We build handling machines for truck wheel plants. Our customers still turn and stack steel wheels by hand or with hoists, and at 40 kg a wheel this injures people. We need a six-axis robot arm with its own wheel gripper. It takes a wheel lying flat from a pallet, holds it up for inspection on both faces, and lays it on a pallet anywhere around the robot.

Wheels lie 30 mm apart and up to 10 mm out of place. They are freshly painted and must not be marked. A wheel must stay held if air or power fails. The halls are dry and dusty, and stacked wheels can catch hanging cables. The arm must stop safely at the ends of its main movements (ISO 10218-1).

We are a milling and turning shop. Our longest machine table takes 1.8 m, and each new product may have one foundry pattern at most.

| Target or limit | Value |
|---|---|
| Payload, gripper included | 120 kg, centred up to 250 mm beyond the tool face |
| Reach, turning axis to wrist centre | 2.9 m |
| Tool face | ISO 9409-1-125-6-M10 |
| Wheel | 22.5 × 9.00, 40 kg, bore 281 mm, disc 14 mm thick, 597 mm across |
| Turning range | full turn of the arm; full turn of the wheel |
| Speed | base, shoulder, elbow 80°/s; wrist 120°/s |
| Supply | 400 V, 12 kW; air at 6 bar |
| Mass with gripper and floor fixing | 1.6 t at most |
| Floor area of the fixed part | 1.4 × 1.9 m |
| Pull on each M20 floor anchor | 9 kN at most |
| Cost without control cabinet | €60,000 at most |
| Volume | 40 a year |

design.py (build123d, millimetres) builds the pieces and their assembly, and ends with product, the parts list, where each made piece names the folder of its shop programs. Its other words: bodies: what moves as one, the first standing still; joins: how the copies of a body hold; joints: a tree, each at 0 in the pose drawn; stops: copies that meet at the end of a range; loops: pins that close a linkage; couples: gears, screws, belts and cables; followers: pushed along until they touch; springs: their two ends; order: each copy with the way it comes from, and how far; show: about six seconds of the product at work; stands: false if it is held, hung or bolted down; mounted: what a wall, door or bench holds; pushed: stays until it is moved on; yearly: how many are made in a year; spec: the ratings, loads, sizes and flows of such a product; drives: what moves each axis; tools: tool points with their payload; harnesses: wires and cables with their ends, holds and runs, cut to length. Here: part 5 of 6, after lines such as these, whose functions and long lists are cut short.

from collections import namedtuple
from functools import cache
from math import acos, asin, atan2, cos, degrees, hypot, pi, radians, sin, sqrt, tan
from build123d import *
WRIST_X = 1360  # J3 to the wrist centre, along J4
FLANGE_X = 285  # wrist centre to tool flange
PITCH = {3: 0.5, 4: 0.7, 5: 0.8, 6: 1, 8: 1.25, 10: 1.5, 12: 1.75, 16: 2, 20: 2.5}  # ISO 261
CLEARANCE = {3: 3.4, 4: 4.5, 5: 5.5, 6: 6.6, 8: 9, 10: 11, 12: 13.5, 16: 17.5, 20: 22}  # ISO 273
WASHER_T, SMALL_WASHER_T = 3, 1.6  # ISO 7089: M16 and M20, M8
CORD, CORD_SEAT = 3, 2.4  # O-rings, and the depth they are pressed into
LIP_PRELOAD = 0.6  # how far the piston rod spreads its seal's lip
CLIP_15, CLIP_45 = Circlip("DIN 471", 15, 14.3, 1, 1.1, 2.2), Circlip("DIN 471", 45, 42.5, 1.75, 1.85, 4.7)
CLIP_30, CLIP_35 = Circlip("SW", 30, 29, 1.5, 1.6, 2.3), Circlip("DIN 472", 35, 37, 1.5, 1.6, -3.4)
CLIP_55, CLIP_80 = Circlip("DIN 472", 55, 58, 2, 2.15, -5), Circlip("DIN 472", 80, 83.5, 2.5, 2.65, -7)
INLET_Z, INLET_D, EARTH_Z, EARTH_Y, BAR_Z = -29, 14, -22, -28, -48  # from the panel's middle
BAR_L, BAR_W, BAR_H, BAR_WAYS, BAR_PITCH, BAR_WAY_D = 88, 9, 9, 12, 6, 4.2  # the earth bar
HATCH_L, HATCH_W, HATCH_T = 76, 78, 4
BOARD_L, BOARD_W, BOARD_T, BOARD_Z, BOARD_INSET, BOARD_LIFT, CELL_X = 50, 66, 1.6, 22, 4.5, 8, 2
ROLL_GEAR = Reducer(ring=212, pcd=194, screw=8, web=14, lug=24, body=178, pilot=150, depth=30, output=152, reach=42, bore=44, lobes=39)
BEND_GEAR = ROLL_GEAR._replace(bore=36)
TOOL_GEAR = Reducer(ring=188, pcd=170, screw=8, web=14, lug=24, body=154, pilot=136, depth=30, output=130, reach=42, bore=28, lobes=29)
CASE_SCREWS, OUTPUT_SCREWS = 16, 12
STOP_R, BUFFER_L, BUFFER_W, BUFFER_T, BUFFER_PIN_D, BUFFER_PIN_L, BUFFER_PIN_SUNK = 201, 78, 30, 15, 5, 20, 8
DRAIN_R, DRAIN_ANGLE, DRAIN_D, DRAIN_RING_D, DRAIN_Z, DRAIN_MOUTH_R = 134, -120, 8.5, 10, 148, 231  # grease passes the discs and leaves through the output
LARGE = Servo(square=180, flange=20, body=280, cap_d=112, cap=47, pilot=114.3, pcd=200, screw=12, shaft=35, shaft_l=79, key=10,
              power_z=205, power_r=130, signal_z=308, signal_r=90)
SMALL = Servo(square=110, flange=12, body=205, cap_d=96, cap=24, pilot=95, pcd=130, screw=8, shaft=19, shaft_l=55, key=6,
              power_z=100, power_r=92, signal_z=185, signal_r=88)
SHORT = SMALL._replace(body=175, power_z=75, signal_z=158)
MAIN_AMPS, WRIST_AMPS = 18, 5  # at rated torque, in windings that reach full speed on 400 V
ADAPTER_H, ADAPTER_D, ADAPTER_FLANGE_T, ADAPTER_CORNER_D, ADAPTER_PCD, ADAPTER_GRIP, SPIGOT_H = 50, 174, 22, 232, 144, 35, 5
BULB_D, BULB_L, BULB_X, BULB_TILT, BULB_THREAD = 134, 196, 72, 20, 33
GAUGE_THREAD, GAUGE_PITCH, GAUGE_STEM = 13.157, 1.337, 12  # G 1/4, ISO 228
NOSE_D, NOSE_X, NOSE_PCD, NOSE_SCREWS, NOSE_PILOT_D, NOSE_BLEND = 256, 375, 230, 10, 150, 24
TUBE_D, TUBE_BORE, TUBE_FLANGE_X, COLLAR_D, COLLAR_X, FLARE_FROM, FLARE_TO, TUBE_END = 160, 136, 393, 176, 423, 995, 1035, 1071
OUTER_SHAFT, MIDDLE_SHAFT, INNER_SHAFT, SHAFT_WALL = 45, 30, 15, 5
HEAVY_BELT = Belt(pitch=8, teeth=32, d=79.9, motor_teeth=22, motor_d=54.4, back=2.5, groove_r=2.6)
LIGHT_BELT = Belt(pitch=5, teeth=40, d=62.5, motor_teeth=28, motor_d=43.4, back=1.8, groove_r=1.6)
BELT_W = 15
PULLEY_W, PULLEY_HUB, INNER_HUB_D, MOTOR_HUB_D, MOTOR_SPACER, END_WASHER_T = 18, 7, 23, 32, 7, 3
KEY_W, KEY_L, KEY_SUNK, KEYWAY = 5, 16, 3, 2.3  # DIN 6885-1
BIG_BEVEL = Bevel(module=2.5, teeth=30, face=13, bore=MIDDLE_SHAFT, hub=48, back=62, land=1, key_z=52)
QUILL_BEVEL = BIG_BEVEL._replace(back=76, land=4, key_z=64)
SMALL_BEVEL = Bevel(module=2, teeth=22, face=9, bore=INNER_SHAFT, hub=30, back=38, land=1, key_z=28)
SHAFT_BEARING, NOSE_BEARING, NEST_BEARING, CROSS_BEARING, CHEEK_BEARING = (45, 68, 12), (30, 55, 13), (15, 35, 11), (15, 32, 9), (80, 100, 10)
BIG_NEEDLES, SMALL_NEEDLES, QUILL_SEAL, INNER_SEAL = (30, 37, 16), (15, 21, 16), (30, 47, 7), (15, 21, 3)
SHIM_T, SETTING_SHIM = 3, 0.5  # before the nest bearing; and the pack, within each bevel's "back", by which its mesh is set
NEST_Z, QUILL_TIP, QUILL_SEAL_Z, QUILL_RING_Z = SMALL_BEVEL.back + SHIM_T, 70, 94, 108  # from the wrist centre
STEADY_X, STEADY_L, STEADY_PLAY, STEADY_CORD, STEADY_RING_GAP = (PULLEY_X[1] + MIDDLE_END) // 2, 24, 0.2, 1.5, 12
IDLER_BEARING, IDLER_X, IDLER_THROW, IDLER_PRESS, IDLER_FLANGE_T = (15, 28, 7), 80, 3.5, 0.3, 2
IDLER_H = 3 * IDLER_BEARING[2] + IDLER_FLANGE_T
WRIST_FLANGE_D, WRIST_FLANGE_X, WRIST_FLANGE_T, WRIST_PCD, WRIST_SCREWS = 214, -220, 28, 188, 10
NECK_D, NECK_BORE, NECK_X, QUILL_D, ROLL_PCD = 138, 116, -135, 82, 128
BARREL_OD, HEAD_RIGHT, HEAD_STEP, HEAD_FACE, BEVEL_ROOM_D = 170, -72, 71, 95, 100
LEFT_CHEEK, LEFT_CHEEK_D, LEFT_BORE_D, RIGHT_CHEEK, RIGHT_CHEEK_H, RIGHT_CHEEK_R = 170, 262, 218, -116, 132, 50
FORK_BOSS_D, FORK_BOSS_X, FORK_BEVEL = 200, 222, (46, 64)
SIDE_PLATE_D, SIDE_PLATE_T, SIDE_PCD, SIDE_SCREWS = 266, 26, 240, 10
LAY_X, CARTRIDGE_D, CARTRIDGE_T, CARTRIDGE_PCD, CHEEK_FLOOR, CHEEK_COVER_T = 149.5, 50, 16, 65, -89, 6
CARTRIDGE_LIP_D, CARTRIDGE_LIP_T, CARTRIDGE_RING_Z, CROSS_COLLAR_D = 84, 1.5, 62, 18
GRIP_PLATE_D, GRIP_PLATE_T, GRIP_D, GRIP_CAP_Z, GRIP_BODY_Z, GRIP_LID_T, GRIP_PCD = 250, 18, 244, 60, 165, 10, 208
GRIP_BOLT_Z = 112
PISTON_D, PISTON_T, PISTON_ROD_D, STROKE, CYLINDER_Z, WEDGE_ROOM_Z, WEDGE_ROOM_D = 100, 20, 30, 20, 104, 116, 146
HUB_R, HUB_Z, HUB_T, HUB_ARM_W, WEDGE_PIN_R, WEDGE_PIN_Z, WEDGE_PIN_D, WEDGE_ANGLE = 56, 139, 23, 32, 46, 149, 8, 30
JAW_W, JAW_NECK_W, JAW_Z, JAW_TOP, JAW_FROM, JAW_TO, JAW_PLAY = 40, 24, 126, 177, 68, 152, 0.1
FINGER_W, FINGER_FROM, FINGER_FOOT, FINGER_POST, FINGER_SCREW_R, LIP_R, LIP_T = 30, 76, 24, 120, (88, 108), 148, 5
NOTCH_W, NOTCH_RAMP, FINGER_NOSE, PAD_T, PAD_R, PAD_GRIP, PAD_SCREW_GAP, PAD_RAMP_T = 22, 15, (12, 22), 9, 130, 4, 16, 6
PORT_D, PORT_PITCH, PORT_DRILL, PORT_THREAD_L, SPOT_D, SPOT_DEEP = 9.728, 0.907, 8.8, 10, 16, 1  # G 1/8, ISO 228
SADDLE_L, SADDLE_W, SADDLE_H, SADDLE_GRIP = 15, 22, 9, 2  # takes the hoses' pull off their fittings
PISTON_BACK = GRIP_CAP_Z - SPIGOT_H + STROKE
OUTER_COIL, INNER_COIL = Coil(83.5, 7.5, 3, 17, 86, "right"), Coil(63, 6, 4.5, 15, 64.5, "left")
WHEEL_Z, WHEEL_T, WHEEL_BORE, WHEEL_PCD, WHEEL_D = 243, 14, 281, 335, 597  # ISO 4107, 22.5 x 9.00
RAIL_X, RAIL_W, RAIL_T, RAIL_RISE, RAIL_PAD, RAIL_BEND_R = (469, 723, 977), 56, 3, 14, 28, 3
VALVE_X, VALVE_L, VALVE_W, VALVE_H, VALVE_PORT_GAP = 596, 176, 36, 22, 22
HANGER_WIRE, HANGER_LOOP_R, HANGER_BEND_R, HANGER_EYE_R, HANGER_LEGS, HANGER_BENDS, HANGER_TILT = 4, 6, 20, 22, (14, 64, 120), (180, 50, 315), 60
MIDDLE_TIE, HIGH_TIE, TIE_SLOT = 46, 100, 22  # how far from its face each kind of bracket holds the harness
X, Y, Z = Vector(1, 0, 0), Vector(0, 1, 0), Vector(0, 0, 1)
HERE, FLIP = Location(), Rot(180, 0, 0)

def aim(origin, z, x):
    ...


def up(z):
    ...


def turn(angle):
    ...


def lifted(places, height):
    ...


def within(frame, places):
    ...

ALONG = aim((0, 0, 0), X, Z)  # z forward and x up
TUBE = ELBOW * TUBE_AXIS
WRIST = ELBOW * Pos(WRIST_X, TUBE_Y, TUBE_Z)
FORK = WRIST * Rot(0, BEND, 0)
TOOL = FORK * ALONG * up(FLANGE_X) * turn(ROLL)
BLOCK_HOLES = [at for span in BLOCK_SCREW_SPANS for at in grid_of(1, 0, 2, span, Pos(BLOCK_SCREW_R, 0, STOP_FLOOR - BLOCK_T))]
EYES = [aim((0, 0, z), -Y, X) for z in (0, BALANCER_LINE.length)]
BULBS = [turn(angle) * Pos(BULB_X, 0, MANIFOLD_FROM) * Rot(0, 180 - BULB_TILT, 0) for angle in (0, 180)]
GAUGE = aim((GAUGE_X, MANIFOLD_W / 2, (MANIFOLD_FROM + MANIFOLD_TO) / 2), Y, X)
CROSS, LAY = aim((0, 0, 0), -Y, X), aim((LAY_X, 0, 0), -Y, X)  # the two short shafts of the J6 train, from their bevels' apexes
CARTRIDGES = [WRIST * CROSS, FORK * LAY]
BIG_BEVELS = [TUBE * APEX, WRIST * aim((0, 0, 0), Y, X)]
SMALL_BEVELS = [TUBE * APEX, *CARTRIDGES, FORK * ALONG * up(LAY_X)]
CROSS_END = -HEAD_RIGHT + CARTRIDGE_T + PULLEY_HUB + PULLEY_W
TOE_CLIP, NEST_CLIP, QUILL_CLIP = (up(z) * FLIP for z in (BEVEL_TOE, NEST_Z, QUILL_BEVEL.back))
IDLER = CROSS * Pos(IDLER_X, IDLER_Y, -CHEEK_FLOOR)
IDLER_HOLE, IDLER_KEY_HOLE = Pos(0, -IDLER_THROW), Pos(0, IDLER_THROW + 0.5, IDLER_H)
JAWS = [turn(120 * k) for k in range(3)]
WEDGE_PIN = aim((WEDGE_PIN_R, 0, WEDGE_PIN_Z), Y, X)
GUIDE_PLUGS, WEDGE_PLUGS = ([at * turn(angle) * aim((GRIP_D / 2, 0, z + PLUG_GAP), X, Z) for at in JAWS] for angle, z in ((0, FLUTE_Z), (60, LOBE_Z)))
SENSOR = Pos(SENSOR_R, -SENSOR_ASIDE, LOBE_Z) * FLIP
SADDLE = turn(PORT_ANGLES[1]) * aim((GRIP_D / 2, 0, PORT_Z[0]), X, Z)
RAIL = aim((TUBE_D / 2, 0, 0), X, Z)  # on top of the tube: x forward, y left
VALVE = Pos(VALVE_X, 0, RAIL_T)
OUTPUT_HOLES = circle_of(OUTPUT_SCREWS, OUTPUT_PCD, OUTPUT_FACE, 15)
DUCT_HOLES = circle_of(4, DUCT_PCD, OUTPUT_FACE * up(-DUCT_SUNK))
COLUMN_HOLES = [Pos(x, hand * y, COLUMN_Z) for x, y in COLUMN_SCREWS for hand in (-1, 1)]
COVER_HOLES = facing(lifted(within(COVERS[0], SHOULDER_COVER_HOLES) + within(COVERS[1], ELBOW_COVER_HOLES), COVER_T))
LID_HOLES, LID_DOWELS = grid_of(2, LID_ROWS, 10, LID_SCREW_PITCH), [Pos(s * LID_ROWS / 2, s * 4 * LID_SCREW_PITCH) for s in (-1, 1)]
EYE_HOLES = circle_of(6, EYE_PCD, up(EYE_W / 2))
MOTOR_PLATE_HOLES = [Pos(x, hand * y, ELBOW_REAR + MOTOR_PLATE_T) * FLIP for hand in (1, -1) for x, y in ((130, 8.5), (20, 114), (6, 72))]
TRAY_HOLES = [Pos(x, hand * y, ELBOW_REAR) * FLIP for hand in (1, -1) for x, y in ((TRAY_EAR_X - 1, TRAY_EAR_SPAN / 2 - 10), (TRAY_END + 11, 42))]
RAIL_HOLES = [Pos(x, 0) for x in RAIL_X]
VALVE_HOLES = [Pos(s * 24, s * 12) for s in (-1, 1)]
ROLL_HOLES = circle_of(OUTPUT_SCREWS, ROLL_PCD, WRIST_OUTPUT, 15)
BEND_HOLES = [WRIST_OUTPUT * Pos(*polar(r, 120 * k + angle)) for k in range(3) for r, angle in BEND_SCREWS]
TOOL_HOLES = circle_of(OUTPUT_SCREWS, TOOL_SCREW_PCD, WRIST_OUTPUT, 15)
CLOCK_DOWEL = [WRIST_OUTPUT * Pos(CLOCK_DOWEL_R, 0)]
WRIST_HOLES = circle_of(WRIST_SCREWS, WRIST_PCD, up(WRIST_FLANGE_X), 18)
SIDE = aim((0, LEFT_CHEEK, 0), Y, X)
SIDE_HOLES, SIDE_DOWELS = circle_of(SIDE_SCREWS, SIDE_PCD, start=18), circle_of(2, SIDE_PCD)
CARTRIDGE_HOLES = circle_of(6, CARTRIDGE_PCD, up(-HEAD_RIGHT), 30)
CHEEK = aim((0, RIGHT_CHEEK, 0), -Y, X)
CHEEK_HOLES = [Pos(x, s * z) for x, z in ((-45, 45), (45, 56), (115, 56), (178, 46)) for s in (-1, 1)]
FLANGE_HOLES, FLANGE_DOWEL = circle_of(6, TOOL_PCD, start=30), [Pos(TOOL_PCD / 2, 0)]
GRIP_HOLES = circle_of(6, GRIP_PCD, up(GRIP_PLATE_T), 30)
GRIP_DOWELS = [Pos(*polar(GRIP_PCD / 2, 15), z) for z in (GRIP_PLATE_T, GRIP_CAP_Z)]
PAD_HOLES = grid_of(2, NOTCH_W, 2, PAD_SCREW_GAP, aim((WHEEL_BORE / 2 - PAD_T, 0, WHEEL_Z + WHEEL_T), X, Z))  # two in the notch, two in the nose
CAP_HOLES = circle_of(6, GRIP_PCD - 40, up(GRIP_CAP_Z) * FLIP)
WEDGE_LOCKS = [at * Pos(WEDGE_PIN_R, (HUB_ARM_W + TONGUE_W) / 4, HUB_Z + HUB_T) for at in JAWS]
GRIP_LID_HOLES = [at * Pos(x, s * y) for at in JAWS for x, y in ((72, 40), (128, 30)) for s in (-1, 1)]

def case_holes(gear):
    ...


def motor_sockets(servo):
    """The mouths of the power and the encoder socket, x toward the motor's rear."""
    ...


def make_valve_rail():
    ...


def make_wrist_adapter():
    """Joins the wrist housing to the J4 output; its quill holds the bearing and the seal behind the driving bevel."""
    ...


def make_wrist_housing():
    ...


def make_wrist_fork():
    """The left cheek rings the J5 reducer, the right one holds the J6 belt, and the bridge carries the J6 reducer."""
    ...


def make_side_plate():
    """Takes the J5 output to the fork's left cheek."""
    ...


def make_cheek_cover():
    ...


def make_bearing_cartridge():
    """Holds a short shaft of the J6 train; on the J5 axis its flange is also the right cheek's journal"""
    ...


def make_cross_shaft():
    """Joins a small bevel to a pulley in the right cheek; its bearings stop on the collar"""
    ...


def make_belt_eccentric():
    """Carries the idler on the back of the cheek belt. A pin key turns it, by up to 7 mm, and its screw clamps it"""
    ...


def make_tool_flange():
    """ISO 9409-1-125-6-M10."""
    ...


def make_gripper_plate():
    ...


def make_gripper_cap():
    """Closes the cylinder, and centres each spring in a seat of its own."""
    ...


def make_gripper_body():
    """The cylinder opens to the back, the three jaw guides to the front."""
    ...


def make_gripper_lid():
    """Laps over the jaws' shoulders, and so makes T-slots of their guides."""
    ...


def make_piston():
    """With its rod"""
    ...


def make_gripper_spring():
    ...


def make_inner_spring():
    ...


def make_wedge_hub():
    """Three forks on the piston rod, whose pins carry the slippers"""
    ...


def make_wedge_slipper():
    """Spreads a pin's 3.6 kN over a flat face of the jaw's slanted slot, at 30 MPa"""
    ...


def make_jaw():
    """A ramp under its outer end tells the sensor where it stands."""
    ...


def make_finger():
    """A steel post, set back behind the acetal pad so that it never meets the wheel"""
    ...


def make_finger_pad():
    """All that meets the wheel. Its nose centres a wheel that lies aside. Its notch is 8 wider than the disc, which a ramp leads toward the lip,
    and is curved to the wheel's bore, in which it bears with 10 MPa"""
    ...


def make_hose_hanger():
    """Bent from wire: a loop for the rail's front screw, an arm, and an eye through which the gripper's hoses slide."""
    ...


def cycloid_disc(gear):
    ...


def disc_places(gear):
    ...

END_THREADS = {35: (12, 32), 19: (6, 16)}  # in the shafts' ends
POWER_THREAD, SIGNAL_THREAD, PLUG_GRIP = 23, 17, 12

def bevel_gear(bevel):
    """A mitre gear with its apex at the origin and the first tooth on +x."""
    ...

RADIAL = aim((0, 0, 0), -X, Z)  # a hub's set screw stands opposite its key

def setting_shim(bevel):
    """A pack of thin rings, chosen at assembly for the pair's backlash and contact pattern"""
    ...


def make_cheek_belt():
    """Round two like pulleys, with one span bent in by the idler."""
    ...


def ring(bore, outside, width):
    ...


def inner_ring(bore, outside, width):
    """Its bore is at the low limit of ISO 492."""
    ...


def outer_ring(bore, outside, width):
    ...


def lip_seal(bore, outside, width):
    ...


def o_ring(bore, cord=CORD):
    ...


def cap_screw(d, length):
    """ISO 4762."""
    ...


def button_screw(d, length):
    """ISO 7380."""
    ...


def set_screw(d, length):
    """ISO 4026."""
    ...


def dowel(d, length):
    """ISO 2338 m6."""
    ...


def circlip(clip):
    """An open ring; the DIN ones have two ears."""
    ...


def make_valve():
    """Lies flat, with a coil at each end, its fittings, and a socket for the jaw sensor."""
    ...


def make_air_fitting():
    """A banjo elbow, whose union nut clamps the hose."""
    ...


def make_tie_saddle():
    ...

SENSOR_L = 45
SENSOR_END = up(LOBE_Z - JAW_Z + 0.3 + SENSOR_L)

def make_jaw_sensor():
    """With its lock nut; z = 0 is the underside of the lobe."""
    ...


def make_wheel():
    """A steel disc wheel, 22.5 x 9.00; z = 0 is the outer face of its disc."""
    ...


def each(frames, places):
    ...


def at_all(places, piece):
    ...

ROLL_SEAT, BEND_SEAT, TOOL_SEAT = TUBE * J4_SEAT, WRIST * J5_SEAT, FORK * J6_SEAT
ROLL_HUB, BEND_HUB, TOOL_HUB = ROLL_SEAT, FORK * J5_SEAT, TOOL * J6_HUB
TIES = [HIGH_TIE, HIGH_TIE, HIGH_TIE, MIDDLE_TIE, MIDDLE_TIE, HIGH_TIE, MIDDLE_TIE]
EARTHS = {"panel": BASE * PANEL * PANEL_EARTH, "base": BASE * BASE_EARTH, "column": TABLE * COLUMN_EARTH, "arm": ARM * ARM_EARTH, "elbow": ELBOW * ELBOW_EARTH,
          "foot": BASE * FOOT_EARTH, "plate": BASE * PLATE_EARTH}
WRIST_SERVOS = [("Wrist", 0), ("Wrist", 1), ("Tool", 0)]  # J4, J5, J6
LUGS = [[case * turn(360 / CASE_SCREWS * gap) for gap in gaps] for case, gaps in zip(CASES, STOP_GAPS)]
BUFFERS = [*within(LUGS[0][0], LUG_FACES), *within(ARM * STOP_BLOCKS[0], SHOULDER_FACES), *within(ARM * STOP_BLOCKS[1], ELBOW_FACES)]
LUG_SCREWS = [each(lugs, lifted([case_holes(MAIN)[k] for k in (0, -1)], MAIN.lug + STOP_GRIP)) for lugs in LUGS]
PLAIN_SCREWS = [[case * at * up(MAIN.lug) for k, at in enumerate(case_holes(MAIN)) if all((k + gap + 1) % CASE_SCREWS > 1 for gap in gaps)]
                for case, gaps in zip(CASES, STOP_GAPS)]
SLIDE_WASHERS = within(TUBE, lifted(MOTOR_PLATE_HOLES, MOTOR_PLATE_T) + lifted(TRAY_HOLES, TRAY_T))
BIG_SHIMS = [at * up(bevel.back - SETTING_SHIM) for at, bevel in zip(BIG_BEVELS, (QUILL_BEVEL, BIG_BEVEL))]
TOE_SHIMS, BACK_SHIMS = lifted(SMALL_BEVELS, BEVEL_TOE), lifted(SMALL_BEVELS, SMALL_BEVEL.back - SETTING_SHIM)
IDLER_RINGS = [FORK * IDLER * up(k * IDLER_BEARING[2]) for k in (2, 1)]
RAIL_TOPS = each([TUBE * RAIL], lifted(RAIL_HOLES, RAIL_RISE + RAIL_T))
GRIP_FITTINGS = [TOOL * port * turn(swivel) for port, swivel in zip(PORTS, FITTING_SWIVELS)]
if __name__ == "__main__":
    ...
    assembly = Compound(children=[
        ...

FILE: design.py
        *at_all(within(TOOL_HUB, disc_places(TOOL_GEAR)), cycloid_disc(TOOL_GEAR)),  # Tool cycloid disc
        *at_all(each([ROLL_SEAT, BEND_SEAT], lifted(case_holes(ROLL_GEAR), ROLL_GEAR.lug)), cap_screw(8, 40)),  # Wrist case screw
        *at_all(within(TOOL_SEAT, lifted(case_holes(TOOL_GEAR), TOOL_GEAR.lug)), cap_screw(8, 40)),  # Wrist case screw
        *at_all(lifted([ROLL_SEAT, BEND_SEAT], -CORD_SEAT / 2), o_ring(ROLL_GEAR.pilot + 5)),  # Wrist case O-ring
        TOOL_SEAT * up(-CORD_SEAT / 2) * o_ring(TOOL_GEAR.pilot + 4),  # Tool case O-ring-1
        *at_all(each([ROLL_HUB, TOOL_HUB], lifted(CLOCK_DOWEL, -8)), dowel(6, 16)),  # Clock dowel

        WRIST * ALONG * make_wrist_adapter(),  # Wrist adapter-1
        *at_all(within(ROLL_HUB, lifted(ROLL_HOLES, WRIST_X + WRIST_FLANGE_X - TUBE_END - ROLL_GEAR.reach)), cap_screw(8, 40)),  # Roll screw
        BIG_BEVELS[0] * up(QUILL_RING_Z) * o_ring(QUILL_D - 5.5),  # Quill O-ring-1
        BIG_BEVELS[0] * up(QUILL_SEAL_Z) * lip_seal(*QUILL_SEAL),  # Quill seal-1
        BIG_BEVELS[0] * up(QUILL_BEVEL.back) * inner_ring(*NOSE_BEARING),  # Quill bearing inner-1
        BIG_BEVELS[0] * up(QUILL_BEVEL.back) * outer_ring(*NOSE_BEARING),  # Quill bearing outer-1
        BIG_BEVELS[0] * QUILL_CLIP * circlip(CLIP_55),  # Quill circlip-1
        BIG_BEVELS[0] * bevel_gear(QUILL_BEVEL),  # Quill bevel-1
        BIG_BEVELS[1] * bevel_gear(BIG_BEVEL),  # Big bevel-1
        BIG_BEVELS[0] * up(NEST_Z) * inner_ring(*NEST_BEARING),  # Nest bearing inner-1
        BIG_BEVELS[0] * up(NEST_Z) * outer_ring(*NEST_BEARING),  # Nest bearing outer-1
        BIG_BEVELS[0] * NEST_CLIP * circlip(CLIP_35),  # Nest circlip-1
        BACK_SHIMS[0] * ring(INNER_SHAFT + 0.1, 21, SHIM_T + SETTING_SHIM),  # Bevel shim-1
        *at_all(TOE_SHIMS + BACK_SHIMS[1:], setting_shim(SMALL_BEVEL)),  # Small shim
        *at_all(BIG_SHIMS, setting_shim(BIG_BEVEL)),  # Big shim
        *at_all(SMALL_BEVELS, bevel_gear(SMALL_BEVEL)),  # Small bevel
        WRIST * make_wrist_housing(),  # Wrist housing-1
        *at_all(within(WRIST * ALONG * up(WRIST_FLANGE_T), WRIST_HOLES), cap_screw(10, 45)),  # Wrist screw
        FORK * make_wrist_fork(),  # Wrist fork-1
        FORK * SIDE * make_side_plate(),  # Side plate-1
        *at_all(within(BEND_HUB, lifted(BEND_HOLES, LEFT_CHEEK + SIDE_PLATE_T - 9 - HEAD_FACE - BEND_GEAR.reach)), cap_screw(8, 65)),  # Bend screw
        *at_all(within(FORK * SIDE * up(SIDE_PLATE_T - 9), SIDE_HOLES), cap_screw(8, 35)),  # Side plate screw
        *at_all(CARTRIDGES, make_bearing_cartridge()),  # Bearing cartridge
        *at_all(lifted(CARTRIDGES, CARTRIDGE_RING_Z), o_ring(CARTRIDGE_D - 5.5)),  # Cartridge O-ring
        *at_all(each(CARTRIDGES, lifted(CARTRIDGE_HOLES, CARTRIDGE_T)), cap_screw(5, 25)),  # Cartridge screw
        *at_all(CARTRIDGES, make_cross_shaft()),  # Cross shaft
        *at_all(each(CARTRIDGES, [up(SMALL_BEVEL.back), up(CARTRIDGE_T - HEAD_RIGHT) * FLIP]), inner_ring(*CROSS_BEARING)),  # Cross bearing inner
        *at_all(each(CARTRIDGES, [up(SMALL_BEVEL.back), up(CARTRIDGE_T - HEAD_RIGHT) * FLIP]), outer_ring(*CROSS_BEARING)),  # Cross bearing outer
        CARTRIDGES[0] * up(CARTRIDGE_T - CARTRIDGE_LIP_T - HEAD_RIGHT) * FLIP * inner_ring(*CHEEK_BEARING),  # Cheek bearing inner-1
        CARTRIDGES[0] * up(CARTRIDGE_T - CARTRIDGE_LIP_T - HEAD_RIGHT) * FLIP * outer_ring(*CHEEK_BEARING),  # Cheek bearing outer-1
        FORK * CROSS * up(CROSS_END - PULLEY_W / 2) * make_cheek_belt(),  # Cheek belt-1
        FORK * IDLER * make_belt_eccentric(),  # Belt eccentric-1
        *at_all(IDLER_RINGS, inner_ring(*IDLER_BEARING)),  # Idler bearing inner
        *at_all(IDLER_RINGS, outer_ring(*IDLER_BEARING)),  # Idler bearing outer
        FORK * IDLER * IDLER_HOLE * up(IDLER_H) * button_screw(5, 30),  # Idler screw-1
        FORK * CHEEK * make_cheek_cover(),  # Cheek cover-1
        *at_all(within(FORK * CHEEK * up(CHEEK_COVER_T), CHEEK_HOLES), button_screw(6, 16)),  # Cheek screw
        TOOL * make_tool_flange(),  # Tool flange-1
        *at_all(within(TOOL_HUB, lifted(TOOL_HOLES, FLANGE_X - 9 - FORK_BOSS_X - TOOL_GEAR.reach)), cap_screw(8, 25)),  # Flange screw

        TOOL * FLANGE_DOWEL[0] * up(-10) * dowel(10, 20),  # Tool dowel-1
        TOOL * make_gripper_plate(),  # Gripper plate-1
        *at_all(within(TOOL, lifted(FLANGE_HOLES, GRIP_PLATE_T - 10.5)), cap_screw(10, 25)),  # Gripper screw
        *at_all(within(TOOL, lifted(GRIP_HOLES, GRIP_BOLT_Z - GRIP_PLATE_T)), cap_screw(10, 110)),  # Gripper bolt
        *at_all(within(TOOL, lifted(GRIP_DOWELS, -10)), dowel(8, 20)),  # Gripper dowel
        TOOL * make_gripper_cap(),  # Gripper cap-1
        *at_all(within(TOOL, lifted(CAP_HOLES, 30)), cap_screw(10, 50)),  # Cylinder screw
        TOOL * make_gripper_body(),  # Gripper body-1
        TOOL * up(GRIP_CAP_Z - SPIGOT_H + CORD_SEAT / 2) * o_ring(PISTON_D + 7),  # Cylinder O-ring-1
        TOOL * make_piston(),  # Piston-1
        TOOL * up(PISTON_BACK + PISTON_T / 2) * o_ring(PISTON_D - 5.5),  # Piston seal-1
        TOOL * up(CYLINDER_Z) * lip_seal(PISTON_ROD_D - 2 * LIP_PRELOAD, PISTON_ROD_D + 10, 6),  # Rod seal-1

        TOOL * up(OUTER_COIL.seat_z) * make_gripper_spring(),  # Gripper spring-1
        TOOL * up(INNER_COIL.seat_z) * make_inner_spring(),  # Inner spring-1
        TOOL * make_wedge_hub(),  # Wedge hub-1
        TOOL * up(HUB_Z + HUB_T - 10.5) * cap_screw(10, 25),  # Wedge screw-1
        *at_all(each(within(TOOL, JAWS), [WEDGE_PIN * up(-HUB_ARM_W / 2)]), dowel(WEDGE_PIN_D, HUB_ARM_W)),  # Wedge pin
        *at_all(each(within(TOOL, JAWS), [WEDGE_PIN * turn(-WEDGE_ANGLE)]), make_wedge_slipper()),  # Wedge slipper
        *at_all(within(TOOL, lifted(WEDGE_LOCKS, -3)), set_screw(5, 6)),  # Wedge set screw
        *at_all(within(TOOL, JAWS), make_jaw()),  # Jaw
        TOOL * up(GRIP_BODY_Z) * make_gripper_lid(),  # Gripper lid-1
        *at_all(within(TOOL * up(GRIP_BODY_Z + GRIP_LID_T), GRIP_LID_HOLES), cap_screw(8, 25)),  # Gripper lid screw
        *at_all(within(TOOL, JAWS), make_finger()),  # Finger
        *at_all(each(within(TOOL, JAWS), [Pos(r, 0, JAW_TOP + FINGER_FOOT) for r in FINGER_SCREW_R]), cap_screw(10, 40)),  # Finger screw
        *at_all(within(TOOL, JAWS), make_finger_pad()),  # Finger pad
        *at_all(each(within(TOOL, JAWS), lifted(PAD_HOLES, PAD_GRIP)), cap_screw(4, 12)),  # Pad screw
        *at_all(within(TOOL, lifted(GUIDE_PLUGS + WEDGE_PLUGS, -0.5)), set_screw(16, 16)),  # Gripper plug
        TOOL * SENSOR * make_jaw_sensor(),  # Jaw sensor-1
        TOOL * SADDLE * make_tie_saddle(),  # Tie saddle-1
        TOOL * SADDLE * up(SADDLE_GRIP) * button_screw(5, 10),  # Saddle screw-1
        *at_all(GRIP_FITTINGS, make_air_fitting()),  # Air fitting
        TOOL * up(WHEEL_Z) * make_wheel(),  # Wheel-1

        TUBE * RAIL * make_valve_rail(),  # Valve rail-1
        *at_all(within(TUBE * RAIL, RAIL_HOLES), ring(CLEARANCE[6], 16, RAIL_RISE)),  # Rail spacer
        RAIL_TOPS[2] * make_hose_hanger(),  # Hose hanger-1
        RAIL_TOPS[2] * up(HANGER_WIRE) * ring(6.4, 18, SMALL_WASHER_T),  # Hanger washer-1
        RAIL_TOPS[2] * up(HANGER_WIRE + SMALL_WASHER_T) * cap_screw(6, 35),  # Hanger screw-1
        *at_all(RAIL_TOPS[:2], cap_screw(6, 30)),  # Rail screw
        TUBE * RAIL * VALVE * make_valve(),  # Valve-1
        *at_all(within(TUBE * RAIL * VALVE * up(VALVE_H), VALVE_HOLES), cap_screw(4, 35)),  # Valve screw
    ])


# ---------------------------------------------------------------- the parts list
def point(place):
    return [round(v, 3) for v in place.position]


def way(place):
    return [round(v, 7) for v in place.z_axis.direction]


def batch(name, count, k=0):
    """The names of the k-th lot of so many copies."""
    return [f"{name}-{k * count + i + 1}" for i in range(count)]


def lot(name, lots, k):
    """The same, where the lots differ in size."""
    first = sum(map(len, lots[:k]))
    return [f"{name}-{first + i + 1}" for i in range(len(lots[k]))]


def one(*names, k=0):
    return [f"{name}-{k + 1}" for name in names]


def threads(places, d, depth, pitch=None, male=False):
    return [{"male": male, "d": d, "pitch": pitch or PITCH[d], "from": point(at), "to": point(at * up(-depth))} for at in places]


def made(material, finish, *names):
    return {name: {"folder": name.lower().replace(" ", "_"), "material": material, "finish": finish} for name in names}


def bought(name, material, finish, grams, **more):
    return {"bought": name, "material": material, "finish": finish, "grams": grams, **more}


def bearing(piece, name, grams):
    return {f"{piece} bearing {part}": bought(name, "bearing steel 100Cr6", "steel", round(share * grams))
            for part, share in (("inner", 0.35), ("outer", 0.65))}


def reducer(size, name, tapped_holes, **grams):
    parts = {"case": f"{size} reducer case", "output": f"{size} reducer output", "bearing": f"{size} reducer bearing", "disc": f"{size} cycloid disc",
             "crank": f"{size} reducer crank", "shaft": f"{size} reducer input", "gear": "Centre gear", "sun": "Sun bearing"}
    pieces = {parts[part]: bought(name, "steel", "steel", mass) for part, mass in grams.items()}
    pieces[parts["output"]]["threads"] = tapped_holes
    return pieces


def servo_motor(size, name, servo, **grams):
    looks = {"housing": ("aluminium", BLACK), "stator": ("copper", "copper"), "rotor": ("steel", "steel"), "brake": ("steel", "blackened steel"),
             "encoder": ("PC", "grey plastic")}
    pieces = {f"{size} motor {part}": bought(name, *looks[part], mass) for part, mass in grams.items()}
    pieces[f"{size} motor housing"]["threads"] = [t for at, d in zip(motor_sockets(servo), (POWER_THREAD, SIGNAL_THREAD))
                                                  for t in threads([at], d, PLUG_GRIP, 1, True)]
    pieces[f"{size} motor rotor"]["threads"] = threads([up(-servo.shaft_l) * FLIP], *END_THREADS[servo.shaft])
    return pieces


BLACK, GREY, BRIGHT = "#1e1f22 paint", "#55565a paint", "aluminium"
BALANCER_NAME = "hydropneumatic counterbalance cylinder 50/25, 330 stroke, 180 bar, with gauge, bellows and two 1.4 l diaphragm accumulators"
CONNECTOR_NAME = "modular heavy-duty connector size 24 B, 690 V, 40 A and 16 A contacts, frame with leading PE and screen clamps, housing and hood"
STANDARD = {
    "ISO4762 M20x50": ["Foot bolt"], "ISO4762 M16x180": ["Draw bolt"], "ISO4762 M16x90": ["Hub screw"], "ISO4762 M16x70": ["Base screw"],
    "ISO4762 M16x120": ["Column screw"],
    "ISO4762 M12x160": ["Swing pinion screw"], "ISO4762 M12x80": ["Lug screw"], "ISO4762 M12x70": ["Main case screw", "Shoulder pinion screw"],
    "ISO4762 M12x40": ["Main motor screw", "Tube screw"], "ISO4762 M12x35": ["Elbow pinion screw", "Stop screw"],
    "ISO4762 M10x110": ["Gripper bolt"], "ISO4762 M10x50": ["Adapter screw", "Cylinder screw"], "ISO4762 M10x45": ["Wrist screw"],
    "ISO4762 M10x40": ["Finger screw"], "ISO4762 M10x35": ["Lid screw"], "ISO4762 M10x25": ["Gripper screw", "Wedge screw"],
    "ISO4762 M8x65": ["Bend screw"], "ISO4762 M8x45": ["Anchor cap screw", "Tray screw"], "ISO4762 M8x40": ["Wrist case screw", "Roll screw"],
    "ISO4762 M8x35": ["Side plate screw"], "ISO4762 M8x30": ["Motor plate screw"], "ISO4762 M8x25": ["Flange screw", "Gripper lid screw"],
    "ISO4762 M8x22": ["Wrist motor screw"], "ISO4762 M8x20": ["Eye cap screw", "Retainer screw"],
    "ISO4762 M6x35": ["Hanger screw"], "ISO4762 M6x30": ["Rail screw"], "ISO4762 M6x16": ["Pulley screw"], "ISO4762 M6x10": ["Frame earth screw"],
    "ISO4762 M6x8": ["Earth screw"], "ISO4762 M5x25": ["Cartridge screw"], "ISO4762 M5x12": ["Duct screw", "Keeper screw", "Bracket screw"],
    "ISO4762 M4x35": ["Valve screw"], "ISO4762 M4x14": ["Bar screw"], "ISO4762 M4x12": ["Pad screw"], "ISO4762 M4x10": ["Socket screw"],
    "ISO4762 M5x16": ["Guide screw"], "ISO4762 M4x8": ["Hatch screw"], "ISO4762 M3x6": ["Board screw"],
    "ISO7380 M6x16": ["Cheek screw"], "ISO7380 M6x14": ["Panel screw"], "ISO7380 M5x30": ["Idler screw"], "ISO7380 M5x12": ["Cover screw"],
    "ISO7380 M5x10": ["Blind screw", "Passage screw", "Saddle screw"],
    "ISO4026 M16x40": ["Jack screw"], "ISO4026 M10x10": ["Grease plug", "Drain plug", "Gauge plug"], "ISO4026 M5x6": ["Set screw", "Wedge set screw"],
    "ISO7089 M20": ["Foot washer"], "ISO7089 M16": ["Hub washer", "Column washer"], "ISO7089 M8": ["Slide washer"],
    "ISO2338 12x30": ["Output dowel", "Column dowel"], "ISO2338 10x30": ["Lid dowel"], "ISO2338 10x20": ["Tool dowel"],
    "ISO2338 8x20": ["Wrist dowel", "Gripper dowel"], "ISO2338 6x16": ["Clock dowel"],
}
O_RINGS = {"Main case O-ring": 365, "Wrist case O-ring": 155, "Tool case O-ring": 140, "Motor O-ring": 115, "Cylinder O-ring": 107, "Piston seal": 94.5,
           "Column O-ring": 82, "Quill O-ring": 76.5, "Duct O-ring": 69.5, "Cartridge O-ring": 44.5, "Drain O-ring": DRAIN_RING_D}
CIRCLIPS = {"Small": (CLIP_15, 0.7), "Middle": (CLIP_30, 3.3), "Outer": (CLIP_45, 7.5), "Nest": (CLIP_35, 3.5), "Quill": (CLIP_55, 9), "Eye": (CLIP_80, 22)}
PIECES = {
    **made("aluminium 6061-T6", BRIGHT, "Turntable", "Column", "Motor adapter", "Upper arm", "Arm lid", "Elbow housing", "Motor plate", "Forearm tube",
           "Motor tray", "Wrist adapter", "Wrist housing", "Wrist fork", "Side plate", "Cheek cover", "Gripper plate"),
    **made("aluminium 6061-T6", "#1e1f22 anodised aluminium", "Eye cap"),
    **made("aluminium 6061-T6", "#8f7c4a anodised aluminium", "Gripper body", "Gripper lid"),
    **made("aluminium 6061-T6", "#6b573a anodised aluminium", "Gripper cap"),
    **made("aluminium 5052-H32", "#2b2c30 paint", "Shoulder cover", "Elbow cover", "Slot blind", "Passage cover"),
    **made("cast iron", BLACK, "Base"),
    **made("mild steel S235", GREY, "Floor plate"),
    **made("mild steel S235", BLACK, "Connector panel", "Battery hatch", "Valve rail", "Cable bracket", "High bracket"),
    **made("steel C45", "steel", "Cable duct", "Bearing cartridge", "Tool flange", "Outer shaft", "Cross shaft", "Piston", "Wedge hub"),
    **made("hardened shaft steel", "steel", "Middle shaft", "Inner shaft"),
    **made("steel C45", "blackened steel", "Pin retainer", "Anchor cap", "Belt eccentric"),
    **made("stainless steel 304", "steel", "Bearing keeper", "Hose hanger"),
    **made("phosphor bronze", "bronze", "Wedge slipper"),
    **made("acetal (POM)", "white plastic", "Steady bush", "Finger pad", "Cable guide"),
    **made("alloy steel 42CrMo4", "zinc steel", "Anchor pin", "Crank pin", "Finger", "Stop lug", "Shoulder stop", "Elbow stop"),
    **made("alloy steel 42CrMo4", "blackened steel", "Jaw", "Stop slider"),
    **made("aluminium 1050-H14", BRIGHT, "Stop buffer"),
    **made("case-hardening steel 16MnCr5", "steel", "Swing pinion", "Shoulder pinion", "Elbow pinion"),
    **made("spring steel", "steel", "Gripper spring", "Inner spring"),
    **made("FR4", "green plastic", "Battery board"),
    **{piece: {"bought": name, "finish": "zinc steel"} for name, pieces in STANDARD.items() for piece in pieces},
    **{piece: {"bought": f"ORING {bore}x{CORD}", "material": "rubber NBR"} for piece, bore in O_RINGS.items()},
    **{f"{piece} circlip": bought(f"circlip {clip.kind} {clip.d}x{clip.thickness}", "spring steel", "blackened steel", grams,
                                  flexible=True) for piece, (clip, grams) in CIRCLIPS.items()},
    "Gripper plug": {"bought": "ISO4026 M16x16", "finish": "blackened steel"},
    **reducer("Main", "hollow cycloidal reducer 50:1, 4900 Nm, with centre gear, main bearings, oil seal and a grease port in its output",
              threads(OUTPUT_HOLES, 16, 29) + threads(DUCT_HOLES, 5, 11),
              case=29000, output=25000, bearing=2500, disc=5500, crank=1300, gear=6800, sun=280),
    **reducer("Roll", "hollow cycloidal reducer 121:1, 800 Nm, sealed", threads(ROLL_HOLES, 8, 18), case=4600, output=3900, bearing=270, disc=1000, shaft=600),
    **reducer("Bend", "cycloidal reducer 121:1, 800 Nm, sealed, with input shaft", threads(BEND_HOLES, 8, 18), case=4600, output=4000, bearing=270, disc=1050,
              shaft=620),
    **reducer("Tool", "cycloidal reducer 81:1, 400 Nm, sealed, with input shaft", threads(TOOL_HOLES, 8, 18), case=3700, output=3000, bearing=240, disc=850,
              shaft=330),
    **servo_motor("Main", f"AC servo motor 180 flange, 400 V {MAIN_AMPS} A 5.5 kW, 35 Nm at 1500 rpm, 3000 rpm at most, "
                  "with oil seal, 24 V brake and absolute encoder", LARGE, housing=7500, stator=12500, rotor=7500, brake=4300, encoder=200),
    **servo_motor("Wrist", f"AC servo motor 110 flange, 400 V {WRIST_AMPS} A 1.8 kW, 6 Nm at 3000 rpm, 4500 rpm at most, "
                  "with 24 V brake and absolute encoder", SMALL, housing=2700, stator=2300, rotor=1700, brake=1100, encoder=100),
    **servo_motor("Tool", "AC servo motor 110 flange, 400 V 1.3 kW, 4.2 Nm at 3000 rpm, 4500 rpm at most, with 24 V brake and absolute encoder", SHORT,
                  housing=2400, stator=1800, rotor=1400, brake=900, encoder=100),
    **bearing("Centre", "deep groove ball bearing 61818, 90x115x13", 280),
    **bearing("Pinion", "deep groove ball bearing 6010-2RS, 50x80x16", 260),
    **bearing("Idler", "deep groove ball bearing 61902-2RS, 15x28x7", 16),
    **bearing("Eye", "spherical roller bearing 22208, 40x80x23, sealed", 530),
    **bearing("Shaft", "deep groove ball bearing 61909-2RS, 45x68x12", 130),
    **bearing("Quill", "deep groove ball bearing 6006-2RS, 30x55x13", 120),
    **bearing("Nest", "deep groove ball bearing 6202-2RS, 15x35x11", 45),
    **bearing("Cross", "deep groove ball bearing 6002-2RS, 15x32x9", 30),
    **bearing("Cheek", "deep groove ball bearing 61816-2RS, 80x100x10", 150),
    "Big needle bearing": bought("drawn cup needle bearing HK3016-2RS", "steel", "steel", 31),
    "Small needle bearing": bought("drawn cup needle bearing HK1516-2RS", "steel", "steel", 15),
    "Bevel shim": bought(f"shim pack DIN 988, 15x21x{SHIM_T + SETTING_SHIM}", "steel", "steel", 4.6),
    "Small shim": bought(f"precision shim pack 15x20x{SETTING_SHIM}, in steps of 0.05", "steel", "steel", 0.5),
    "Big shim": bought(f"precision shim pack 30x35x{SETTING_SHIM}, in steps of 0.05", "steel", "steel", 1),
    "Quill seal": bought("radial shaft seal 30x47x7 FKM", "rubber FKM", "black rubber", 12),
    "Inner seal": bought("radial shaft seal G 15x21x3 NBR", "rubber NBR", "black rubber", 1),
    "Buffer pin": bought(f"slotted spring pin ISO 8752, {BUFFER_PIN_D}x{BUFFER_PIN_L}", "spring steel", "blackened steel", 2),
    "Duct seal": bought("radial shaft seal 75x95x10 FKM", "rubber FKM", "black rubber", 45),
    "Steady O-ring": {"bought": f"ORING 17x{STEADY_CORD}", "material": "rubber NBR"},
    "Toothed washer": bought("serrated lock washer DIN 6798 A 6.4", "spring steel", "zinc steel", 0.4),
    "Earth bar": bought(f"PE terminal bar, {BAR_WAYS} ways to 10 mm2", "brass", "brass", 48),
    "Wedge pin": bought("hardened dowel pin ISO 8734, 8 m6 x 32", "steel", "steel", 13),
    "Foot pin": bought("locating pin like DIN 6321 B, head 16 g6, shank 12 p6, hardened and ground", "steel", "steel", 78),
    "Diamond pin": bought("locating pin like DIN 6321 C, relieved head 16 g6, shank 12 p6, hardened and ground", "steel", "steel", 60),
    "Rod seal": bought("pneumatic rod seal 30x40x6 NBR", "rubber NBR", "black rubber", 3),
    "Key": bought(f"parallel key DIN 6885-1 A 5x5x{KEY_L}", "steel C45", "steel", 3),
    "Low key": bought(f"parallel key DIN 6885-3 A 5x3x{KEY_L}", "steel C45", "steel", 2),
    **{f"{piece} bevel": bought(f"mitre gear module 2.5, 30 teeth, hardened and ground, bore 30 with {bore}", "steel", "steel", grams,
                                threads=threads([up(bevel.key_z) * RADIAL * up(bevel.hub / 2)], 5, 9))
       for piece, bevel, bore, grams in (("Big", BIG_BEVEL, "keyway", 400), ("Quill", QUILL_BEVEL, "keyway and bearing seat", 480))},
    "Small bevel": bought("mitre gear module 2, 22 teeth, hardened and ground, bore 15 with keyway", "steel", "steel", 120),
    **{f"{piece} pulley": bought(f"steel timing pulley {kind.pitch}M, {kind.teeth} teeth, bore {bore} with keyway", "steel C45", "steel", grams)
       for piece, kind, bore, grams in (("Outer", HEAVY_BELT, OUTER_SHAFT, 480), ("Middle", HEAVY_BELT, MIDDLE_SHAFT, 560), ("Inner", LIGHT_BELT, INNER_SHAFT, 390))},
    **{f"{piece} pulley": bought(f"steel timing pulley {kind.pitch}M, {kind.motor_teeth} teeth, bore {SMALL.shaft} with keyway", "steel C45", "steel", grams)
       for piece, kind, grams in (("Motor", HEAVY_BELT, 360), ("Tool motor", LIGHT_BELT, 250))},
    **{f"{piece} belt": bought(f"polyurethane timing belt with carbon cord, {teeth * kind.pitch}-{kind.pitch}M-{BELT_W}", "rubber PU", "black rubber", grams)
       for piece, kind, teeth, grams in (("Short", LIGHT_BELT, 62, 18), ("Long", HEAVY_BELT, 57, 32), ("Cheek", LIGHT_BELT, 100, 30))},
    "Pulley spacer": bought("spacer ring 19x30x7 with keyway", "steel", "steel", 22),
    "End washer": bought("shaft end washer 6.4x28x3", "steel", "blackened steel", 14),
    "Balancer cylinder": bought(BALANCER_NAME, "steel", BLACK, 13000,
                                threads=threads(lifted(BULBS, 28), BULB_THREAD, 16, 1.5, True) + threads([GAUGE], GAUGE_THREAD, GAUGE_STEM + 3, GAUGE_PITCH)),
    "Balancer rod": bought(BALANCER_NAME, "steel", BLACK, 5400, threads=threads(within(EYES[1], EYE_HOLES), 8, 16)),
    "Accumulator": bought(BALANCER_NAME, "steel", BLACK, 4200, threads=threads([up(12) * FLIP], BULB_THREAD, 18, 1.5)),
    "Bellows": bought(BALANCER_NAME, "rubber NBR", "black rubber", 300),
    "Gland clip": bought(BALANCER_NAME, "stainless steel 304", "blackened steel", 12),
    "Rod clip": bought(BALANCER_NAME, "stainless steel 304", "blackened steel", 5),
    "Pressure gauge": bought(BALANCER_NAME, "stainless steel 304", "chrome", 210, threads=threads([HERE], GAUGE_THREAD, GAUGE_STEM, GAUGE_PITCH, True)),
    "Power plug": bought("angled motor plug M23, 6 pins, 28 A 630 V", "zinc", BLACK, 170, threads=threads([HERE], POWER_THREAD, PLUG_GRIP, 1)),
    "Encoder plug": bought("angled encoder plug M17, 8 pins", "zinc", BLACK, 80, threads=threads([HERE], SIGNAL_THREAD, PLUG_GRIP, 1)),
    "Base socket": bought(CONNECTOR_NAME, "aluminium", GREY, 340),
    "Screen clamp": bought(CONNECTOR_NAME, "steel", "zinc steel", 55),
    "Cable hood": bought(CONNECTOR_NAME, "aluminium", GREY, 420),
    "Hood gland": bought(CONNECTOR_NAME, "brass", "chrome", 90),
    "Air inlet": bought("push-in bulkhead union 8 mm, M14x1", "brass", "chrome", 25, threads=threads([up(20)], INLET_D, 20, 1, True)),
    "Inlet nut": bought("lock nut M14x1", "brass", "chrome", 6, threads=threads([up(5)], INLET_D, 5, 1)),
    "Air fitting": bought("banjo elbow G1/8 with sealing ring and union nut for 8 mm hose", "brass", "blackened steel", 26,
                          threads=threads([HERE], PORT_D, 7, PORT_PITCH, True)),
    "Valve": bought("5/2 double solenoid valve 24 V 3 W, 8 bar, with pressure switch, M8 sensor input, fittings and M12 socket", "aluminium", BLACK, 400),
    "Jaw sensor": bought("inductive sensor M8x1, 24 V, analogue 0 to 4 mm, with lead and lock nut", "stainless steel 304", "steel", 20,
                         threads=threads([SENSOR_END], 8, SENSOR_L, 1, True)),
    "Hanger washer": bought("large washer ISO 7093, 6.4x18x1.6", "steel", "zinc steel", 3),
    "Tie saddle": bought("cable tie saddle 15x22, for M5", "PA6", "black plastic", 2),
    "Rail spacer": bought("spacer 6.6x16x14", "aluminium", "aluminium", 6),
    "Board pillar": bought("hexagon pillar M3x8, male and female", "brass", "brass", 2,
                           threads=threads([HERE], 3, 6) + threads([up(-BOARD_LIFT)], 3, HATCH_T, male=True)),
    "Wheel": bought("steel truck wheel 22.5 x 9.00", "steel", "#c3c6c6 paint", 40000, prop=True),
}

# ---------------------------------------------------------------- bodies, joints and drives
PINIONS = ["Swing pinion", "Shoulder pinion", "Elbow pinion"]
HOUSINGS = one("Turntable", "Column", "Elbow housing")
DRIVING_PULLEYS = [*batch("Motor pulley", 2), "Tool motor pulley-1"]
BRACKET_KINDS = {MIDDLE_TIE: "Cable bracket", HIGH_TIE: "High bracket"}
BRACKET_NAMES = [f"{BRACKET_KINDS[z]}-{TIES[:k + 1].count(z)}" for k, z in enumerate(TIES)]
EARTH_PARTS = {link: [f"Toothed washer-{k + 1}", f"Frame earth screw-{k}" if k else "Earth screw-1"] for k, link in enumerate(EARTHS)}
BUFFER_HOLDERS = one("Stop lug", "Shoulder stop", "Elbow stop")


def case_of(size, k=0):
    return one(f"{size} reducer case", k=k) + batch(f"{size} reducer bearing", 2, k)


def output_of(size, k=0):
    inside = batch("Main reducer crank", 3, k) + one("Sun bearing", k=k) if size == "Main" else []
    return one(f"{size} reducer output", k=k) + batch(f"{size} cycloid disc", 2, k) + inside


def stator_of(size, k):
    return one(*[f"{size} motor {part}" for part in ("housing", "stator", "brake", "encoder")], k=k)


def rings(name, k=0):
    return one(f"{name} bearing inner", f"{name} bearing outer", k=k)


def brackets(*which):
    return [name for k in which for name in [BRACKET_NAMES[k], *batch("Bracket screw", 2, k)]]


def buffers(k):
    return batch("Stop buffer", 2, k) + batch("Buffer pin", 2, k)


def driving_side(k):
    """What the housing of a main joint carries."""
    return [HOUSINGS[k], *case_of("Main", k), *lot("Main case screw", PLAIN_SCREWS, k), *batch("Grease plug", 2, k), *batch("Adapter screw", 6, k),
            *stator_of("Main", k), *lot("Stop lug", LUGS, k), *lot("Lug screw", LUG_SCREWS, k),
            *one("Main case O-ring", "Duct seal", "Centre bearing outer", "Pinion bearing outer", "Motor adapter", "Motor O-ring", "Power plug", "Encoder plug",
                 k=k),
            *one("Motor O-ring", k=k + 3),
            *batch("Main motor screw", 4, k)]


def driven_side(k):
    return [*output_of("Main", k), *one("Output dowel", "Cable duct", "Duct O-ring", "Drain O-ring", "Drain plug", k=k), *batch("Duct screw", 4, k)]


def shims(k):
    """The packs behind a small bevel and under its circlip."""
    return [f"Small shim-{len(TOE_SHIMS) + k}" if k else "Bevel shim-1", f"Small shim-{k + 1}"]


def cartridge(k):
    return one("Bearing cartridge", "Cartridge O-ring", k=k) + batch("Cross bearing outer", 2, k) + batch("Cartridge screw", 6, k)


BODIES = {
    "base": ["Floor plate-1", "Base-1", *driven_side(0)],
    "stop slider": ["Stop slider-1"],
    "turntable": [*driving_side(0), *driving_side(1), *batch("Column screw", len(COLUMN_HOLES)), *batch("Column dowel", 2), *brackets(1, 2),
                  *one("Anchor pin", "Draw bolt", "Eye bearing inner", "Anchor cap", "Column O-ring"), *batch("Column washer", len(COLUMN_HOLES)),
                  *batch("Anchor cap screw", 2), *buffers(0), *EARTH_PARTS["column"]],
    "upper arm": [*one("Upper arm", "Arm lid", "Passage cover", "Slot blind", "Shoulder cover", "Elbow cover", "Crank pin"), *driven_side(1), *driven_side(2),
                  *brackets(3, 4), *batch("Hub screw", 2 * OUTPUT_SCREWS), *batch("Hub washer", 2 * OUTPUT_SCREWS), *batch("Lid screw", len(LID_HOLES)),
                  *batch("Lid dowel", 2), *batch("Passage screw", 2), *batch("Blind screw", 4), *batch("Cover screw", len(COVER_HOLES)),
                  *BUFFER_HOLDERS[1:], *batch("Stop screw", 2 * len(BLOCK_HOLES)), *buffers(1), *buffers(2), *EARTH_PARTS["arm"],
                  "Eye bearing inner-2", *batch("Pin retainer", 2), *batch("Retainer screw", 4)],
    "forearm": [*driving_side(2), *brackets(5, 6), *EARTH_PARTS["elbow"], *case_of("Roll"), *batch("Wrist case screw", CASE_SCREWS), *batch("Tube screw", NOSE_SCREWS),
                *one("Forearm tube", "Wrist dowel", "Motor tray", "Shaft bearing outer", "Bearing keeper", "Wrist case O-ring", "Short belt"),
                *batch("Keeper screw", 4), *batch("Long belt", 2), *batch("Motor plate", 2), *batch("Motor plate screw", len(MOTOR_PLATE_HOLES)),
                *batch("Tray screw", len(TRAY_HOLES)), *batch("Slide washer", len(SLIDE_WASHERS)), *batch("Gauge plug", 3), *batch("Wrist motor screw", 12),
                *one("Valve rail", "Valve", "Hose hanger", "Hanger washer", "Hanger screw"), *batch("Rail spacer", 3), *batch("Rail screw", 2),
                *batch("Valve screw", 2), *[name for k in range(3) for name in stator_of(*WRIST_SERVOS[k]) + one("Power plug", "Encoder plug", k=k + 3)]],
    "wrist": [*one("Wrist housing", "Wrist adapter", "Quill bearing outer", "Quill circlip", "Quill seal", "Quill O-ring", "Cheek bearing inner", "Clock dowel"),
              *output_of("Roll"), *case_of("Bend"), *cartridge(0), *batch("Roll screw", OUTPUT_SCREWS), *batch("Wrist screw", WRIST_SCREWS),
              *batch("Wrist case screw", CASE_SCREWS, 1), *one("Wrist dowel", "Wrist case O-ring", k=1), *batch("Grease plug", 2, 3)],
    "fork": [*one("Wrist fork", "Side plate", "Cheek cover", "Cheek belt", "Cheek bearing outer", "Tool case O-ring"), *output_of("Bend"), *case_of("Tool"),
             *cartridge(1), *batch("Bend screw", len(BEND_HOLES)), *batch("Side plate screw", SIDE_SCREWS), *batch("Cheek screw", len(CHEEK_HOLES)),
             *batch("Wrist dowel", 2, 1), *batch("Wrist case screw", CASE_SCREWS, 2), *batch("Grease plug", 2, 4), *one("Belt eccentric", "Idler screw"),
             *batch("Idler bearing inner", 2)],
    "idler": batch("Idler bearing outer", 2),
    "gripper": [*one("Tool flange", "Tool dowel", "Gripper plate", "Gripper cap", "Gripper body", "Gripper lid", "Cylinder O-ring", "Rod seal",
                     "Gripper spring", "Inner spring", "Jaw sensor", "Tie saddle", "Saddle screw", "Wheel"),
                *output_of("Tool"), "Clock dowel-2", *batch("Flange screw", OUTPUT_SCREWS), *batch("Gripper screw", 6), *batch("Gripper bolt", 6),
                *batch("Gripper dowel", 2), *batch("Cylinder screw", 6), *batch("Gripper lid screw", 12), *batch("Gripper plug", 6), *batch("Air fitting", 2)],
    "piston": [*one("Piston", "Piston seal", "Wedge hub", "Wedge screw"), *batch("Wedge pin", 3), *batch("Wedge slipper", 3), *batch("Wedge set screw", 3)],
    **{f"jaw {k + 1}": one("Jaw", "Finger", "Finger pad", k=k) + batch("Finger screw", 2, k) + batch("Pad screw", 4, k) for k in range(3)},
    # The bellows is clipped to the cylinder and to the rod, and stretches between them
    "balancer cylinder": [*one("Balancer cylinder", "Bellows", "Gland clip", "Rod clip", "Pressure gauge", "Eye bearing outer", "Eye circlip"),
                          *batch("Accumulator", 2)],
    "balancer rod": ["Balancer rod-1", "Eye cap-1", "Eye bearing outer-2", *batch("Eye cap screw", 6)],
    **{f"J{k + 1} centre gear": one("Centre gear", "Centre bearing inner", k=k) for k in range(3)},
    **{f"J{k + 1} rotor": one("Main motor rotor", "Pinion bearing inner", k=k) + one(PINIONS[k], f"{PINIONS[k]} screw") for k in range(3)},
    **{f"J{k + 4} rotor": one(f"{size} motor rotor", k=copy) + one("Pulley spacer", "End washer", "Pulley screw", k=k) + [DRIVING_PULLEYS[k]]
       for k, (size, copy) in enumerate(WRIST_SERVOS)},
    "outer shaft": [*one("Outer shaft", "Outer pulley", "Roll reducer input", "Shaft bearing inner", "Big needle bearing"), *batch("Low key", 2),
                    *batch("Outer circlip", 2)],
    "middle shaft": [*one("Middle shaft", "Middle pulley", "Quill bevel", "Set screw", "Quill bearing inner", "Small needle bearing", "Inner seal",
                          "Nest bearing outer", "Nest circlip", "Steady bush", "Big shim"),
                     *batch("Low key", 2, 1), *batch("Middle circlip", 3), *batch("Steady O-ring", 2)],
    "inner shaft": [*one("Inner shaft", "Inner pulley", "Small bevel", "Nest bearing inner"), *shims(0), *batch("Key", 2), *batch("Small circlip", 4)],
    "J5 input": ["Bend reducer input-1", "Big bevel-1", "Set screw-2", "Big shim-2", "Key-7"],
    **{name: [*one("Cross shaft", k=k), *one("Inner pulley", "Small bevel", k=k + 1), *batch("Cross bearing inner", 2, k), *batch("Key", 2, k + 1),
              *batch("Small circlip", 2, k + 2), *shims(k + 1)] for k, name in enumerate(("cross shaft", "lay shaft"))},
    "J6 input": ["Tool reducer input-1", "Small bevel-4", "Small circlip-9", "Key-8", *shims(3)],
}

# Dowels and pressed bearing rings go in with retaining compound, all screws with thread locker, and the grease plugs with thread sealant.
# The steady's O-rings are only squeezed into their bore, and the wedge pins are a drive fit that set screws secure
PRESSED = [
    one("Foot pin", "Floor plate"), one("Diamond pin", "Floor plate"), *[(pin, "Turntable-1") for pin in batch("Column dowel", 2)],
    *[(pin, "Upper arm-1") for pin in batch("Lid dowel", 2)],
    *[(f"Buffer pin-{k + 1}", piece) for k in range(len(BUFFERS)) for piece in (BUFFER_HOLDERS[k // 2], f"Stop buffer-{k + 1}")],
    *[pair for k in range(3) for pair in (one("Output dowel", "Main reducer output", k=k), one("Centre bearing inner", "Centre gear", k=k),
                                          (f"Centre bearing outer-{k + 1}", HOUSINGS[k]), (f"Duct seal-{k + 1}", HOUSINGS[k]),
                                          (f"Wedge pin-{k + 1}", "Wedge hub-1"))],
    one("Anchor pin", "Column"), one("Crank pin", "Upper arm"), one("Eye bearing outer", "Balancer cylinder"),
    *[(f"Pinion bearing inner-{k + 1}", f"{PINIONS[k]}-1") for k in range(3)],
    *[(name, "Belt eccentric-1") for name in batch("Idler bearing inner", 2)], *[(name, "Middle shaft-1") for name in batch("Steady O-ring", 2)],
    one("Wrist dowel", "Elbow housing"), ("Wrist dowel-2", "Wrist adapter-1"), ("Wrist dowel-3", "Wrist fork-1"), ("Wrist dowel-4", "Wrist fork-1"),
    one("Clock dowel", "Roll reducer output"), ("Clock dowel-2", "Tool reducer output-1"), one("Tool dowel", "Tool flange"),
    one("Gripper dowel", "Gripper plate"), ("Gripper dowel-2", "Gripper body-1"),
    one("Shaft bearing outer", "Elbow housing"), one("Shaft bearing inner", "Outer shaft"), one("Big needle bearing", "Outer shaft"),
    one("Quill bearing outer", "Wrist adapter"), one("Quill bearing inner", "Middle shaft"),
    one("Small needle bearing", "Middle shaft"), one("Inner seal", "Middle shaft"), one("Quill seal", "Wrist adapter"),
    one("Nest bearing inner", "Inner shaft"), one("Nest bearing outer", "Quill bevel"),
    *[(name, f"Bearing cartridge-{k + 1}") for k in range(2) for name in batch("Cross bearing outer", 2, k)],
    *[(name, f"Cross shaft-{k + 1}") for k in range(2) for name in batch("Cross bearing inner", 2, k)],
    one("Cheek bearing inner", "Bearing cartridge"), one("Rod seal", "Gripper body"),
]
CLIPPED = [
    one("Eye circlip", "Balancer cylinder"), one("Quill circlip", "Wrist adapter"), one("Nest circlip", "Quill bevel"),
    ("Small circlip-9", "Tool reducer input-1"),
    *[(clip, shaft) for clips, shaft in ((batch("Outer circlip", 2), "Outer shaft-1"), (batch("Middle circlip", 3), "Middle shaft-1"),
                                         (batch("Small circlip", 4), "Inner shaft-1"), (batch("Small circlip", 2, 2), "Cross shaft-1"),
                                         (batch("Small circlip", 2, 3), "Cross shaft-2")) for clip in clips],
]
CRIMPED = [one("Gland clip", "Bellows"), one("Rod clip", "Bellows")]


def joint(name, on, moves, at, limits=None, drawn=0, kind="hinge"):
    found = {"name": name, "type": kind, "on": on, "moves": moves, "at": point(at), "axis": way(at)}
    return {**found, "range": [round(limit - drawn, 2) for limit in limits]} if limits else found


def spindle(body, on, at):
    return joint(body, on, body, at)


ACROSS = aim((0, 0, 0), Y, Z)
JAW_STROKE = STROKE * tan(radians(WEDGE_ANGLE))
